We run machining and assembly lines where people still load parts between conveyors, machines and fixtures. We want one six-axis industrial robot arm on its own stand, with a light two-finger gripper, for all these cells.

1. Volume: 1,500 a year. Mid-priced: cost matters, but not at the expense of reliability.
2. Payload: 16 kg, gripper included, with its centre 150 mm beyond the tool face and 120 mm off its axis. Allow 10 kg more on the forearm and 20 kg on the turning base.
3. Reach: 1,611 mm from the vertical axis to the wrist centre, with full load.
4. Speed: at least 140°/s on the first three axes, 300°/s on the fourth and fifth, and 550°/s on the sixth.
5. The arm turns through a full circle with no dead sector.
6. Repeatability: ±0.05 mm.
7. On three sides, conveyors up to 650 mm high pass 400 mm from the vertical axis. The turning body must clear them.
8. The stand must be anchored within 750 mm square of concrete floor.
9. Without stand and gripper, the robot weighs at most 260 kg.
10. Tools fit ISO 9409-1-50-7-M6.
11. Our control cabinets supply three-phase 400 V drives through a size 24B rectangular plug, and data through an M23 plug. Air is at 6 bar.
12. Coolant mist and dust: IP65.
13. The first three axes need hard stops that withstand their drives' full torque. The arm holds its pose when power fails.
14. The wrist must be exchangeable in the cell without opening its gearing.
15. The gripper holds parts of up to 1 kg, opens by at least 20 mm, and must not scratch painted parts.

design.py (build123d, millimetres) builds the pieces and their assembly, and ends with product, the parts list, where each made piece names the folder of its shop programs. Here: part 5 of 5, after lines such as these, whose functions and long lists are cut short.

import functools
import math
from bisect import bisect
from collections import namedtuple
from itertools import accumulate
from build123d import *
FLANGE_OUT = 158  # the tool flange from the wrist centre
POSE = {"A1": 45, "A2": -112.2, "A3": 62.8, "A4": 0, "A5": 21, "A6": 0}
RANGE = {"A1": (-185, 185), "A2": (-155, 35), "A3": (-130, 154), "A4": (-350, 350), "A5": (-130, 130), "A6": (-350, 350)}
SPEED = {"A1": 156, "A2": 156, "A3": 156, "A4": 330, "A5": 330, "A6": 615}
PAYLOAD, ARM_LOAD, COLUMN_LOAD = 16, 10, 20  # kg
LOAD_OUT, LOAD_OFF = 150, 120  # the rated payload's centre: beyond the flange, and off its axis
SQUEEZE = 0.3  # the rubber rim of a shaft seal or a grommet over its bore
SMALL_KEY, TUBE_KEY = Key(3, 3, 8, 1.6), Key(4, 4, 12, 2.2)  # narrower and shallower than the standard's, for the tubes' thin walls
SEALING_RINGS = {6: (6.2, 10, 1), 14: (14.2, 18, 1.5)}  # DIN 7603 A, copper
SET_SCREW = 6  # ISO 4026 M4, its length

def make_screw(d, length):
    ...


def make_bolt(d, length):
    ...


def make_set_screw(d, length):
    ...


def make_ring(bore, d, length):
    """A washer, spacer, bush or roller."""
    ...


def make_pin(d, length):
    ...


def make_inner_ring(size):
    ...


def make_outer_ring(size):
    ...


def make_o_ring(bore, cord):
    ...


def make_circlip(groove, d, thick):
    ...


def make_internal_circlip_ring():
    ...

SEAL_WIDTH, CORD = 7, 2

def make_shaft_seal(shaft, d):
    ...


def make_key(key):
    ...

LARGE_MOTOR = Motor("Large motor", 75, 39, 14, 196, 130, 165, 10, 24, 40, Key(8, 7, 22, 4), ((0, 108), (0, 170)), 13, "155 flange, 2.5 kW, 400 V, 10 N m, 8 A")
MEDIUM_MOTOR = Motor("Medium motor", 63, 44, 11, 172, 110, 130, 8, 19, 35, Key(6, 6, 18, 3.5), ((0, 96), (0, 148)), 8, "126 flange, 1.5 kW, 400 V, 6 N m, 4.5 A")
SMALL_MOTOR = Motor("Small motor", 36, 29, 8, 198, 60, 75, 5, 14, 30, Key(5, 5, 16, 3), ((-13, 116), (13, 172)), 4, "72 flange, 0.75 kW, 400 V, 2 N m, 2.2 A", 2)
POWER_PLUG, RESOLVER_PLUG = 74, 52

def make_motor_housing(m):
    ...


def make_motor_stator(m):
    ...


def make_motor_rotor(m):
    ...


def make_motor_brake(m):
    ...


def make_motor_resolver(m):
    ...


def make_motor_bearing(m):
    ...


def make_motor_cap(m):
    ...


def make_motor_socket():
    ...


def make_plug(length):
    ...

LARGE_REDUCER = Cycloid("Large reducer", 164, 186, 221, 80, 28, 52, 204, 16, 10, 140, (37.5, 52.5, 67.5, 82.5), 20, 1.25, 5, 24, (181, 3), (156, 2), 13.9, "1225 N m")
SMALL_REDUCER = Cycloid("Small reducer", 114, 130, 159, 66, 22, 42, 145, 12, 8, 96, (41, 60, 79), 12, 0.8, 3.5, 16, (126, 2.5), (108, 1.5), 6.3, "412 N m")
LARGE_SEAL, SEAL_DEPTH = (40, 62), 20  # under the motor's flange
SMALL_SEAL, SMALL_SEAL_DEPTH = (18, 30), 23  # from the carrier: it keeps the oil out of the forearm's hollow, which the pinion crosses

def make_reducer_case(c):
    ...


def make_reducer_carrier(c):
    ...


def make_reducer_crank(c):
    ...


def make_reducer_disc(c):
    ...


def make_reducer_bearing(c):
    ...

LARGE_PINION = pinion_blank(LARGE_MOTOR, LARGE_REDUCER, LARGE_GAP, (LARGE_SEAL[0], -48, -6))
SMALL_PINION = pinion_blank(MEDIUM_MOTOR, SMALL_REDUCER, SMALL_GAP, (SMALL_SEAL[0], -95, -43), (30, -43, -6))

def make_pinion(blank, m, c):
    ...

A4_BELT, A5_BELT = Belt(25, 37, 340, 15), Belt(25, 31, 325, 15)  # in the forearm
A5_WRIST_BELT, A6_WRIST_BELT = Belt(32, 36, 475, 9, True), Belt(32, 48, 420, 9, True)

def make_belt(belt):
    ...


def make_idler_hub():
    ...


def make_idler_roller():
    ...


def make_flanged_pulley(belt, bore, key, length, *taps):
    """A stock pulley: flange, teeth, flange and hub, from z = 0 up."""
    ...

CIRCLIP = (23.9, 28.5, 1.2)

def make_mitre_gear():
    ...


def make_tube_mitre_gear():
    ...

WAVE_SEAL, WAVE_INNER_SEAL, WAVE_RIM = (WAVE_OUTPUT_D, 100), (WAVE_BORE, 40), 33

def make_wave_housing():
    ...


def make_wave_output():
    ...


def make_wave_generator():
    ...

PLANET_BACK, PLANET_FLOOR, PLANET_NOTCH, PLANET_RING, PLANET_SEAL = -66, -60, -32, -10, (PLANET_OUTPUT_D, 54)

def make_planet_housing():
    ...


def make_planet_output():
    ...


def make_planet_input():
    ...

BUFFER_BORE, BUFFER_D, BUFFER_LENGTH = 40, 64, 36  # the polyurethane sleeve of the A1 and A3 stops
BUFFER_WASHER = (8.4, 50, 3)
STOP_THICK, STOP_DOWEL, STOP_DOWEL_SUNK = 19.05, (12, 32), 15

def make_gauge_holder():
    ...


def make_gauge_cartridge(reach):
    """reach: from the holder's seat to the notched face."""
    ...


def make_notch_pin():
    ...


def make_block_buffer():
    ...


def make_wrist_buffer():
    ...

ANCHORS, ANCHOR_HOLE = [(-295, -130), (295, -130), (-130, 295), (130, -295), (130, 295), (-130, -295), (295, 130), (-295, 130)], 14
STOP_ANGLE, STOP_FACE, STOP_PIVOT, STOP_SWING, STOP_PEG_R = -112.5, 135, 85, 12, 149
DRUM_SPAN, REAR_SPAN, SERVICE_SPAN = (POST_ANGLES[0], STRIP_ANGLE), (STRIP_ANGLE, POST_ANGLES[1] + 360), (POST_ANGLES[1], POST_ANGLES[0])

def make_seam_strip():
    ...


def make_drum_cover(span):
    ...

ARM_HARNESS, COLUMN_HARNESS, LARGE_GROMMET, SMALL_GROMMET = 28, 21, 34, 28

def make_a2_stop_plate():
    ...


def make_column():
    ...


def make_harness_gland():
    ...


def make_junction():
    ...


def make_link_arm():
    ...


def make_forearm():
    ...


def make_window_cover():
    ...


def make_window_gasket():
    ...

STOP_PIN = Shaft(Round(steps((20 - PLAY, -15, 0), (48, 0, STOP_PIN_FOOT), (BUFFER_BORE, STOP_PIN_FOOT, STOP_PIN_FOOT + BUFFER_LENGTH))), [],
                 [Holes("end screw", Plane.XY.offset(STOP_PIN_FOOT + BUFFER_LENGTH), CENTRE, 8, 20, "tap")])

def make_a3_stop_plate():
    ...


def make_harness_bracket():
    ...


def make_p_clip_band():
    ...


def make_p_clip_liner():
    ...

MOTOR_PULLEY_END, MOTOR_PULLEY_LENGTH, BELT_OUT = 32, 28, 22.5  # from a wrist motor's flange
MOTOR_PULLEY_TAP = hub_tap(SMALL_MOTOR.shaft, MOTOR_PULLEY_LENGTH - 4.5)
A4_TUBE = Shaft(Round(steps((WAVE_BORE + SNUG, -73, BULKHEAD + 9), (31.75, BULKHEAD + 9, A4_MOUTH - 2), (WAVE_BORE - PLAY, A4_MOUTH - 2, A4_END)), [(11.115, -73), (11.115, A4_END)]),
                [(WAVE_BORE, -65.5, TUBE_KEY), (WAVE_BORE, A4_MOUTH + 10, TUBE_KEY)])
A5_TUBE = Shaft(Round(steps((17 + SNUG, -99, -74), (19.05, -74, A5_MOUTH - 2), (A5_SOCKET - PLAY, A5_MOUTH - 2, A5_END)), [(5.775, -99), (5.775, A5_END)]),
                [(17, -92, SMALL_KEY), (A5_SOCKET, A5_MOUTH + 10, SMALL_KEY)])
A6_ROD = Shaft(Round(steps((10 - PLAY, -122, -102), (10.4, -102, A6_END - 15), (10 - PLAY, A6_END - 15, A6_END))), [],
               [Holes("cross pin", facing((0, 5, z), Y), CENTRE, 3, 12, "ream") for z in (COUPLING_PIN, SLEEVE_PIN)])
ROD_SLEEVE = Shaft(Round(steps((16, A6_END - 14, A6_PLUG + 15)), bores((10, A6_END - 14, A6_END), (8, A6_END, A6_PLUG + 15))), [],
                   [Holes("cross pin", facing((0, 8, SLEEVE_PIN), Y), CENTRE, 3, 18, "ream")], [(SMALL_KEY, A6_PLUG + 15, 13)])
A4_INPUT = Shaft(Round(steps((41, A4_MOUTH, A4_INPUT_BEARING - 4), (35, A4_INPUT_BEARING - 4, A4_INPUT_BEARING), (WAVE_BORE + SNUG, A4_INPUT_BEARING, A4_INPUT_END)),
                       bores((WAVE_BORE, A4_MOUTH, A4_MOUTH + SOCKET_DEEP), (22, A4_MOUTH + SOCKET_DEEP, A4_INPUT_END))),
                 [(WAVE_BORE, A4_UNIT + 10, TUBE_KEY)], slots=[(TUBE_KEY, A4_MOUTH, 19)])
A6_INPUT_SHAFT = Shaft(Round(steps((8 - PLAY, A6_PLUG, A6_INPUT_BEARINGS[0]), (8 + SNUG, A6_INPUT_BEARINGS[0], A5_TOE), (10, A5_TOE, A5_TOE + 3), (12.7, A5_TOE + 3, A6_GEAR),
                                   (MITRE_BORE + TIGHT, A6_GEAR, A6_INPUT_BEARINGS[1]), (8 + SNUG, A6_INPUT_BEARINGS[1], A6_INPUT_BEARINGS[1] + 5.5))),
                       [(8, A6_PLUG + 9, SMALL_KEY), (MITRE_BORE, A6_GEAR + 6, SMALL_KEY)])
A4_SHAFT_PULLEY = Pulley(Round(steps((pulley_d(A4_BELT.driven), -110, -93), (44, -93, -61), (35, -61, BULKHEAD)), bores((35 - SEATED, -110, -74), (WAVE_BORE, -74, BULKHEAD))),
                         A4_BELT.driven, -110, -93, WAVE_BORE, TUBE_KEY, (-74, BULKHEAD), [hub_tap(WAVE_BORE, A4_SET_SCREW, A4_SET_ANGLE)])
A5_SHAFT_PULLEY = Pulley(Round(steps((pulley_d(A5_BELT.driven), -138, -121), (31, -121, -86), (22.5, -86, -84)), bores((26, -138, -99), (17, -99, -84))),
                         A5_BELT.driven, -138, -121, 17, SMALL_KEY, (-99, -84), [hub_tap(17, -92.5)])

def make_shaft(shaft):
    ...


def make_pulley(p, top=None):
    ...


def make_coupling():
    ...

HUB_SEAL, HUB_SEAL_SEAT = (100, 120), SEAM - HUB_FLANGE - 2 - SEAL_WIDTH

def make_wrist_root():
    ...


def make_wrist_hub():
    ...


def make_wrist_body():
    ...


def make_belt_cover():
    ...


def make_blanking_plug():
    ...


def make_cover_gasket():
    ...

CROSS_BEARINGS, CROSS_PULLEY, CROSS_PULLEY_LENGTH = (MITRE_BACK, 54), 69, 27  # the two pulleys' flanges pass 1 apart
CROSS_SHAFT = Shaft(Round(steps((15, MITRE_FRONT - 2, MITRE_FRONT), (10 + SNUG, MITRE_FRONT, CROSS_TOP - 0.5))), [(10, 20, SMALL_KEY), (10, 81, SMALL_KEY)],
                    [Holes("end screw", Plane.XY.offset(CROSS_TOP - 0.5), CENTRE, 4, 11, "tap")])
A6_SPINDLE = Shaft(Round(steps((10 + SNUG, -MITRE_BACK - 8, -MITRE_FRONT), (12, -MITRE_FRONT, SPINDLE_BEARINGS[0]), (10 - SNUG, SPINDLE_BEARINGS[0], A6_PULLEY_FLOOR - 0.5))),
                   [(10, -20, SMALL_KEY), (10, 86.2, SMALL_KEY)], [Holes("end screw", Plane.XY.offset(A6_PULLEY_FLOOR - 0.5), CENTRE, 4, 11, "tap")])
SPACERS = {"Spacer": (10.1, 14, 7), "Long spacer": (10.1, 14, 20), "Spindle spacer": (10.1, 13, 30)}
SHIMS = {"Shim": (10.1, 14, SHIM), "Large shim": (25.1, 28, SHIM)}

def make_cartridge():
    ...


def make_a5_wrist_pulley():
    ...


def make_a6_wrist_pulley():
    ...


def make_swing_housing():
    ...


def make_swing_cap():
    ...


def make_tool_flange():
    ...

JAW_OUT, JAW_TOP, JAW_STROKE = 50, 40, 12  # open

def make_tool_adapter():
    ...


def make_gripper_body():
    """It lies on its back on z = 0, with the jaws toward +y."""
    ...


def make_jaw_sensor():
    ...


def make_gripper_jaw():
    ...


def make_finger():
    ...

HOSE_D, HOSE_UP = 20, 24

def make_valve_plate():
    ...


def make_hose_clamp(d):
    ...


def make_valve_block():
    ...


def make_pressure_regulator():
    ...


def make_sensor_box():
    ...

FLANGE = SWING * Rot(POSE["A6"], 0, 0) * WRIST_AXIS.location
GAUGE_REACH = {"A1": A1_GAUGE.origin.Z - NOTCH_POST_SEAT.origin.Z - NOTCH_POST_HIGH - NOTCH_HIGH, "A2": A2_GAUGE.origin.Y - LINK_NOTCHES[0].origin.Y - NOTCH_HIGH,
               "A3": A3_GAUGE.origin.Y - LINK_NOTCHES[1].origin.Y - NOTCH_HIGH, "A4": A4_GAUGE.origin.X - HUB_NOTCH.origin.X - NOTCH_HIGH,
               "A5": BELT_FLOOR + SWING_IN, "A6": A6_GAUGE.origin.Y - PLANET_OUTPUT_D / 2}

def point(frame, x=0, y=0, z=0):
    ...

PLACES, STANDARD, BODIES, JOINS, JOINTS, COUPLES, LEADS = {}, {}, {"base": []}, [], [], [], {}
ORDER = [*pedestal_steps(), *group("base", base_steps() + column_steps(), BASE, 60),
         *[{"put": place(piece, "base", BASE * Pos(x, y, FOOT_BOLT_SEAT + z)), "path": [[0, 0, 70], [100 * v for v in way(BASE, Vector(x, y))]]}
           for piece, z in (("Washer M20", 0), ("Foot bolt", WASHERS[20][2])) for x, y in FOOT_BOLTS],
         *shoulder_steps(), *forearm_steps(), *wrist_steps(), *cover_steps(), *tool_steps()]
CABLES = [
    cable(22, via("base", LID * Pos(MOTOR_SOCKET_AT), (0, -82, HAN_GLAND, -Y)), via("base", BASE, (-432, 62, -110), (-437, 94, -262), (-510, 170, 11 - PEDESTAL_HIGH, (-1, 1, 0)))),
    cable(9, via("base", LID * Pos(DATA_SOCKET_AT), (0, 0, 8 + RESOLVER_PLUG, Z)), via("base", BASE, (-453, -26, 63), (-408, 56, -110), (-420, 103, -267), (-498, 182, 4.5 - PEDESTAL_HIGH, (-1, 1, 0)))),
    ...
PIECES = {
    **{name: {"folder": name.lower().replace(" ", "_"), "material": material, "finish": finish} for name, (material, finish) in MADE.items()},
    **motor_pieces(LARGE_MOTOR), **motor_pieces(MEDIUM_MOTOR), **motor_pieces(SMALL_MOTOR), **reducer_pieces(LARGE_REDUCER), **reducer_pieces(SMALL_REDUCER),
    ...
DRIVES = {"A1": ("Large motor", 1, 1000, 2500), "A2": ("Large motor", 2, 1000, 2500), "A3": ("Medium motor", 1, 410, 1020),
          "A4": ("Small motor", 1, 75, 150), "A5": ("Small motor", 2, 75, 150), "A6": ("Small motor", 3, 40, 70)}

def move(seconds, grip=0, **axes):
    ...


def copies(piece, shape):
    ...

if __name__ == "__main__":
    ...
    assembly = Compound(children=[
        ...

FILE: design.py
        *copies("Notch pin", make_notch_pin()),  # Notch pin
        *copies("Column", make_column()),  # Column
        *copies("Large reducer carrier", make_reducer_carrier(LARGE_REDUCER)),  # Large reducer carrier
        *copies("Large reducer case", make_reducer_case(LARGE_REDUCER)),  # Large reducer case
        *copies("Large reducer bearing", make_reducer_bearing(LARGE_REDUCER)),  # Large reducer bearing
        *copies("Large reducer crank", make_reducer_crank(LARGE_REDUCER)),  # Large reducer crank
        *copies("Large reducer disc", make_reducer_disc(LARGE_REDUCER)),  # Large reducer disc
        *copies("O ring 156x2", make_o_ring(156, 2)),  # O ring 156x2
        *copies("O ring 181x3", make_o_ring(181, 3)),  # O ring 181x3
        *copies("Foot bolt", make_bolt(20, 45)),  # Foot bolt
        *copies("Link arm", make_link_arm()),  # Link arm
        *copies("Hose clamp", make_hose_clamp(HOSE_D)),  # Hose clamp
        *copies("Harness clamp", make_hose_clamp(ARM_HARNESS)),  # Harness clamp
        *copies("Harness bracket", make_harness_bracket()),  # Harness bracket
        *copies("P-clip band", make_p_clip_band()),  # P-clip band
        *copies("P-clip liner", make_p_clip_liner()),  # P-clip liner
        *copies("Cable tie", make_ring(COLUMN_HARNESS - 1, COLUMN_HARNESS + 1.6, 4.8)),  # Cable tie
        *copies("Large shaft seal", make_shaft_seal(*LARGE_SEAL)),  # Large shaft seal
        *copies("Large motor housing", make_motor_housing(LARGE_MOTOR)),  # Large motor housing
        *copies("Large motor stator", make_motor_stator(LARGE_MOTOR)),  # Large motor stator
        *copies("Large motor brake", make_motor_brake(LARGE_MOTOR)),  # Large motor brake
        *copies("Large motor resolver", make_motor_resolver(LARGE_MOTOR)),  # Large motor resolver
        *copies("Large motor cap", make_motor_cap(LARGE_MOTOR)),  # Large motor cap
        *copies("Large motor bearing", make_motor_bearing(LARGE_MOTOR)),  # Large motor bearing
        *copies("Large motor rotor", make_motor_rotor(LARGE_MOTOR)),  # Large motor rotor
        *copies("Large motor socket", make_motor_socket()),  # Large motor socket
        *copies("Large pinion", make_pinion(LARGE_PINION, LARGE_MOTOR, LARGE_REDUCER)),  # Large pinion
        *copies("Sealing ring 6", make_ring(*SEALING_RINGS[6])),  # Sealing ring 6
        *copies("Stop buffer", make_ring(BUFFER_BORE - SQUEEZE, BUFFER_D, BUFFER_LENGTH)),  # Stop buffer
        *copies("Buffer washer", make_ring(*BUFFER_WASHER)),  # Buffer washer
        *copies("Stop dowel", make_pin(*STOP_DOWEL)),  # Stop dowel
        *copies("A2 stop plate", make_a2_stop_plate()),  # A2 stop plate
        *copies("Block buffer", make_block_buffer()),  # Block buffer
        *copies("A3 stop plate", make_a3_stop_plate()),  # A3 stop plate
        *copies("Stop pin", make_shaft(STOP_PIN)),  # Stop pin
        *copies("Gauge holder", make_gauge_holder()),  # Gauge holder
        *copies("A1 gauge cartridge", make_gauge_cartridge(GAUGE_REACH["A1"])),  # A1 gauge cartridge
        *copies("A2 gauge cartridge", make_gauge_cartridge(GAUGE_REACH["A2"])),  # A2 gauge cartridge
        *copies("A3 gauge cartridge", make_gauge_cartridge(GAUGE_REACH["A3"])),  # A3 gauge cartridge
        *copies("A4 gauge cartridge", make_gauge_cartridge(GAUGE_REACH["A4"])),  # A4 gauge cartridge
        *copies("A5 gauge cartridge", make_gauge_cartridge(GAUGE_REACH["A5"])),  # A5 gauge cartridge
        *copies("A6 gauge cartridge", make_gauge_cartridge(GAUGE_REACH["A6"])),  # A6 gauge cartridge
        *copies("Harness junction", make_junction()),  # Harness junction
        *copies("Harness gland", make_harness_gland()),  # Harness gland
        *copies("Power plug", make_plug(POWER_PLUG)),  # Power plug
        *copies("A4 tube", make_shaft(A4_TUBE)),  # A4 tube
        *copies("Bearing 6906 inner ring", make_inner_ring("6906")),  # Bearing 6906 inner ring
        *copies("Bearing 6906 outer ring", make_outer_ring("6906")),  # Bearing 6906 outer ring
        *copies("Tube key", make_key(TUBE_KEY)),  # Tube key
        *copies("A4 shaft pulley", make_pulley(A4_SHAFT_PULLEY)),  # A4 shaft pulley
        *copies("Set screw", make_set_screw(4, SET_SCREW)),  # Set screw
        *copies("A5 tube", make_shaft(A5_TUBE)),  # A5 tube
        *copies("Bearing 6003 inner ring", make_inner_ring("6003")),  # Bearing 6003 inner ring
        *copies("Bearing 6003 outer ring", make_outer_ring("6003")),  # Bearing 6003 outer ring
        *copies("Small key", make_key(SMALL_KEY)),  # Small key
        *copies("A5 shaft pulley", make_pulley(A5_SHAFT_PULLEY)),  # A5 shaft pulley
        *copies("A6 rod", make_shaft(A6_ROD)),  # A6 rod
        *copies("Coupling", make_coupling()),  # Coupling
        *copies("Coupling pin", make_pin(3, 20)),  # Coupling pin
        *copies("Rod sleeve", make_shaft(ROD_SLEEVE)),  # Rod sleeve
        *copies("Sleeve pin", make_pin(3, 14)),  # Sleeve pin
        *copies("Forearm", make_forearm()),  # Forearm
        *copies("Window gasket", make_window_gasket()),  # Window gasket
        *copies("Window cover", make_window_cover()),  # Window cover
        *copies("Small shaft seal", make_shaft_seal(*SMALL_SEAL)),  # Small shaft seal
        *copies("Small reducer carrier", make_reducer_carrier(SMALL_REDUCER)),  # Small reducer carrier
        *copies("Small reducer case", make_reducer_case(SMALL_REDUCER)),  # Small reducer case
        *copies("Small reducer bearing", make_reducer_bearing(SMALL_REDUCER)),  # Small reducer bearing
        *copies("Small reducer crank", make_reducer_crank(SMALL_REDUCER)),  # Small reducer crank
        *copies("Small reducer disc", make_reducer_disc(SMALL_REDUCER)),  # Small reducer disc
        *copies("O ring 108x1.5", make_o_ring(108, 1.5)),  # O ring 108x1.5
        *copies("O ring 126x2.5", make_o_ring(126, 2.5)),  # O ring 126x2.5
        *copies("Small motor housing", make_motor_housing(SMALL_MOTOR)),  # Small motor housing
        *copies("Small motor stator", make_motor_stator(SMALL_MOTOR)),  # Small motor stator
        *copies("Small motor brake", make_motor_brake(SMALL_MOTOR)),  # Small motor brake
        *copies("Small motor resolver", make_motor_resolver(SMALL_MOTOR)),  # Small motor resolver
        *copies("Small motor cap", make_motor_cap(SMALL_MOTOR)),  # Small motor cap
        *copies("Small motor bearing", make_motor_bearing(SMALL_MOTOR)),  # Small motor bearing
        *copies("Small motor rotor", make_motor_rotor(SMALL_MOTOR)),  # Small motor rotor
        *copies("Small motor socket", make_motor_socket()),  # Small motor socket
        *copies("Motor pulley", make_flanged_pulley(A4_BELT, SMALL_MOTOR.shaft, SMALL_MOTOR.key, MOTOR_PULLEY_LENGTH, MOTOR_PULLEY_TAP)),  # Motor pulley
        *copies("A4 belt", make_belt(A4_BELT)),  # A4 belt
        *copies("A5 belt", make_belt(A5_BELT)),  # A5 belt
        *copies("Medium motor housing", make_motor_housing(MEDIUM_MOTOR)),  # Medium motor housing
        *copies("Medium motor stator", make_motor_stator(MEDIUM_MOTOR)),  # Medium motor stator
        *copies("Medium motor brake", make_motor_brake(MEDIUM_MOTOR)),  # Medium motor brake
        *copies("Medium motor resolver", make_motor_resolver(MEDIUM_MOTOR)),  # Medium motor resolver
        *copies("Medium motor cap", make_motor_cap(MEDIUM_MOTOR)),  # Medium motor cap
        *copies("Medium motor bearing", make_motor_bearing(MEDIUM_MOTOR)),  # Medium motor bearing
        *copies("Medium motor rotor", make_motor_rotor(MEDIUM_MOTOR)),  # Medium motor rotor
        *copies("Medium motor socket", make_motor_socket()),  # Medium motor socket
        *copies("Small pinion", make_pinion(SMALL_PINION, MEDIUM_MOTOR, SMALL_REDUCER)),  # Small pinion
        *copies("Wrist root", make_wrist_root()),  # Wrist root
        *copies("Wave reducer housing", make_wave_housing()),  # Wave reducer housing
        *copies("Wave reducer output", make_wave_output()),  # Wave reducer output
        *copies("Wave generator", make_wave_generator()),  # Wave generator
        *copies("Wave reducer seal", make_shaft_seal(*WAVE_SEAL)),  # Wave reducer seal
        *copies("A4 input shaft", make_shaft(A4_INPUT)),  # A4 input shaft
        *copies("A4 input seal", make_shaft_seal(*WAVE_INNER_SEAL)),  # A4 input seal
        *copies("Hub seal", make_shaft_seal(*HUB_SEAL)),  # Hub seal
        *copies("Wrist hub", make_wrist_hub()),  # Wrist hub
        *copies("Bearing 6805 inner ring", make_inner_ring("6805")),  # Bearing 6805 inner ring
        *copies("Bearing 6805 outer ring", make_outer_ring("6805")),  # Bearing 6805 outer ring
        *copies("Bearing 688 inner ring", make_inner_ring("688")),  # Bearing 688 inner ring
        *copies("Bearing 688 outer ring", make_outer_ring("688")),  # Bearing 688 outer ring
        *copies("Circlip", make_circlip(*CIRCLIP)),  # Circlip
        *copies("Bore circlip", make_internal_circlip_ring()),  # Bore circlip
        *copies("A6 input shaft", make_shaft(A6_INPUT_SHAFT)),  # A6 input shaft
        *copies("Shim", make_ring(*SHIMS["Shim"])),  # Shim
        *copies("Large shim", make_ring(*SHIMS["Large shim"])),  # Large shim
        *copies("O ring 37x2", make_o_ring(37, CORD)),  # O ring 37x2
        *copies("O ring 51x2", make_o_ring(51, CORD)),  # O ring 51x2
        *copies("O ring 53x2", make_o_ring(53, CORD)),  # O ring 53x2
        *copies("O ring 97x2", make_o_ring(97, CORD)),  # O ring 97x2
        *copies("Dowel pin", make_pin(6, 14)),  # Dowel pin
        *copies("Tube mitre gear", make_tube_mitre_gear()),  # Tube mitre gear
        *copies("Mitre gear", make_mitre_gear()),  # Mitre gear
        *copies("Wrist body", make_wrist_body()),  # Wrist body
        *copies("Wrist buffer", make_wrist_buffer()),  # Wrist buffer
        *copies("Bearing cartridge", make_cartridge()),  # Bearing cartridge
        *copies("Cross shaft", make_shaft(CROSS_SHAFT)),  # Cross shaft
        *copies("Bearing 6000 inner ring", make_inner_ring("6000")),  # Bearing 6000 inner ring
        *copies("Bearing 6000 outer ring", make_outer_ring("6000")),  # Bearing 6000 outer ring
        *copies("Long spacer", make_ring(*SPACERS["Long spacer"])),  # Long spacer
        *copies("Spacer", make_ring(*SPACERS["Spacer"])),  # Spacer
        *copies("Spindle spacer", make_ring(*SPACERS["Spindle spacer"])),  # Spindle spacer
        *copies("Cross shaft pulley", make_flanged_pulley(A5_WRIST_BELT, 10, SMALL_KEY, CROSS_PULLEY_LENGTH)),  # Cross shaft pulley
        *copies("Pulley washer", make_ring(4.3, 16, 1)),  # Pulley washer
        *copies("Swing housing", make_swing_housing()),  # Swing housing
        *copies("A5 wrist pulley", make_a5_wrist_pulley()),  # A5 wrist pulley
        *copies("Bearing 6900 inner ring", make_inner_ring("6900")),  # Bearing 6900 inner ring
        *copies("Bearing 6900 outer ring", make_outer_ring("6900")),  # Bearing 6900 outer ring
        *copies("Gearbox housing", make_planet_housing()),  # Gearbox housing
        *copies("Gearbox output", make_planet_output()),  # Gearbox output
        *copies("Gearbox input", make_planet_input()),  # Gearbox input
        *copies("Gearbox seal", make_shaft_seal(*PLANET_SEAL)),  # Gearbox seal
        *copies("A6 spindle", make_shaft(A6_SPINDLE)),  # A6 spindle
        *copies("Swing cap", make_swing_cap()),  # Swing cap
        *copies("A5 wrist belt", make_belt(A5_WRIST_BELT)),  # A5 wrist belt
        *copies("A6 wrist pulley", make_a6_wrist_pulley()),  # A6 wrist pulley
        *copies("A6 wrist belt", make_belt(A6_WRIST_BELT)),  # A6 wrist belt
        *copies("Cover gasket", make_cover_gasket()),  # Cover gasket
        *copies("Belt cover", make_belt_cover()),  # Belt cover
        *copies("Blanking plug", make_blanking_plug()),  # Blanking plug
        *copies("Idler hub", make_idler_hub()),  # Idler hub
        *copies("Idler roller", make_idler_roller()),  # Idler roller
        *copies("Flange pin", make_pin(4, 10)),  # Flange pin
        *copies("Tool flange", make_tool_flange()),  # Tool flange
        *copies("Drum cover", make_drum_cover(DRUM_SPAN)),  # Drum cover
        *copies("Seam strip", make_seam_strip()),  # Seam strip
        *copies("Rear cover", make_drum_cover(REAR_SPAN)),  # Rear cover
        *copies("Service cover", make_drum_cover(SERVICE_SPAN)),  # Service cover
        *copies("Tool adapter", make_tool_adapter()),  # Tool adapter
        *copies("Gripper body", make_gripper_body()),  # Gripper body
        *copies("Gripper jaw", make_gripper_jaw()),  # Gripper jaw
        *copies("Finger", make_finger()),  # Finger
        *copies("Jaw sensor", make_jaw_sensor()),  # Jaw sensor
        *copies("Valve plate", make_valve_plate()),  # Valve plate
        *copies("Valve block", make_valve_block()),  # Valve block
        *copies("Pressure regulator", make_pressure_regulator()),  # Pressure regulator
        *copies("Sensor box", make_sensor_box()),  # Sensor box
        *copies("Screw M3x6", make_screw(3, 6)),  # Screw M3x6
        *copies("Screw M4x10", make_screw(4, 10)),  # Screw M4x10
        *copies("Screw M4x12", make_screw(4, 12)),  # Screw M4x12
        *copies("Screw M4x16", make_screw(4, 16)),  # Screw M4x16
        *copies("Screw M4x20", make_screw(4, 20)),  # Screw M4x20
        *copies("Screw M5x8", make_screw(5, 8)),  # Screw M5x8
        *copies("Screw M5x12", make_screw(5, 12)),  # Screw M5x12
        *copies("Screw M5x14", make_screw(5, 14)),  # Screw M5x14
        *copies("Screw M5x16", make_screw(5, 16)),  # Screw M5x16
        *copies("Screw M5x20", make_screw(5, 20)),  # Screw M5x20
        *copies("Screw M5x40", make_screw(5, 40)),  # Screw M5x40
        *copies("Screw M5x55", make_screw(5, 55)),  # Screw M5x55
        *copies("Screw M6x12", make_screw(6, 12)),  # Screw M6x12
        *copies("Screw M6x14", make_screw(6, 14)),  # Screw M6x14
        *copies("Screw M6x16", make_screw(6, 16)),  # Screw M6x16
        *copies("Screw M6x20", make_screw(6, 20)),  # Screw M6x20
        *copies("Screw M6x25", make_screw(6, 25)),  # Screw M6x25
        *copies("Screw M6x30", make_screw(6, 30)),  # Screw M6x30
        *copies("Screw M6x35", make_screw(6, 35)),  # Screw M6x35
        *copies("Screw M6x40", make_screw(6, 40)),  # Screw M6x40
        *copies("Screw M6x55", make_screw(6, 55)),  # Screw M6x55
        *copies("Screw M6x100", make_screw(6, 100)),  # Screw M6x100
        *copies("Screw M8x20", make_screw(8, 20)),  # Screw M8x20
        *copies("Screw M8x25", make_screw(8, 25)),  # Screw M8x25
        *copies("Screw M8x50", make_screw(8, 50)),  # Screw M8x50
        *copies("Screw M8x70", make_screw(8, 70)),  # Screw M8x70
        *copies("Screw M10x30", make_screw(10, 30)),  # Screw M10x30
        *copies("Screw M10x35", make_screw(10, 35)),  # Screw M10x35
        *copies("Screw M10x60", make_screw(10, 60)),  # Screw M10x60
        *copies("Screw M10x65", make_screw(10, 65)),  # Screw M10x65
        *copies("Screw M10x80", make_screw(10, 80)),  # Screw M10x80
        *copies("Screw M16x45", make_screw(16, 45)),  # Screw M16x45
    ])

    product = {
        "name": "Six-axis industrial robot, 16 kg, 1611 mm, on a pedestal",
        "yearly": 1500,
        "pieces": PIECES, "bodies": BODIES, "joins": JOINS, "joints": JOINTS, "couples": COUPLES,
        "followers": [{"joint": "A1 stop", "between": ["Stop lever-1", "Stop buffer-1"], "pushed": True}],
        "stops": [*[{"joint": "A1 stop", "at": at, "between": ["Stop lever-1", "Base frame-1"]} for at in (0, 2 * STOP_SWING)],
                  *[{"joint": axis, "at": round(end - POSE[axis], 1), "between": ["Link arm-1", buffer]}
                    for axis, buffers in (("A2", ("Block buffer-1", "Block buffer-2")), ("A3", ("Stop buffer-2",) * 2)) for end, buffer in zip(RANGE[axis], buffers)],
                  *[{"joint": jaw, "at": at, "between": [f"Gripper jaw-{k}", "Gripper body-1"]} for k, jaw in enumerate(("left jaw", "right jaw"), 1) for at in (0, JAW_STROKE)]],
        # A6 turns with A5 as well as with A4, and one piston moves both jaws
        "drives": [*[{"joint": axis, "by": [f"{size} stator-{k}", f"{size} rotor-{k}"], "rated": rated, "peak": peak, "speed": SPEED[axis], "brake": True,
                      **({"with": "A4"} if axis in ("A5", "A6") else {})} for axis, (size, k, rated, peak) in DRIVES.items()],
                   *[{"joint": jaw, "by": ["Gripper body-1", f"Gripper jaw-{k}"], "rated": 140, "peak": 140, "speed": 100} for k, jaw in enumerate(("left jaw", "right jaw"), 1)]],
        "tools": [{"on": "Tool flange-1", "at": point(FLANGE, LOAD_OFF, 0, FLANGE_OUT + LOAD_OUT), "payload_kg": PAYLOAD}],
        # The payload counts the gripper in.
        "carries": [{"on": [on], "newtons": round(9.81 * kg)} for on, kg in (("Tool flange-1", PAYLOAD), ("Forearm-1", ARM_LOAD), ("Column-1", COLUMN_LOAD))],
        "cables": CABLES,
        "order": ORDER,
        "show": [move(1.4, A1=0, A2=-62, A3=98, A4=0, A5=89, A6=0), move(0.4, JAW_STROKE), move(0.8, JAW_STROKE, A1=-20, A2=-95, A3=85, A5=30),
                 move(1.4, JAW_STROKE, A1=-110, A2=-75, A3=55, A4=75, A5=50, A6=-120), move(0.9, JAW_STROKE, A1=-145, A2=-48, A3=78, A4=0, A5=95, A6=0), move(0.4), move(1.8, **POSE)],
        "stands": False, "mounted": ["Floor plate-1", *[f"Floor anchor-{k + 1}" for k in range(len(ANCHORS))]],
        "spec": {"grams": 235000 + 139000 + 3000},
    }
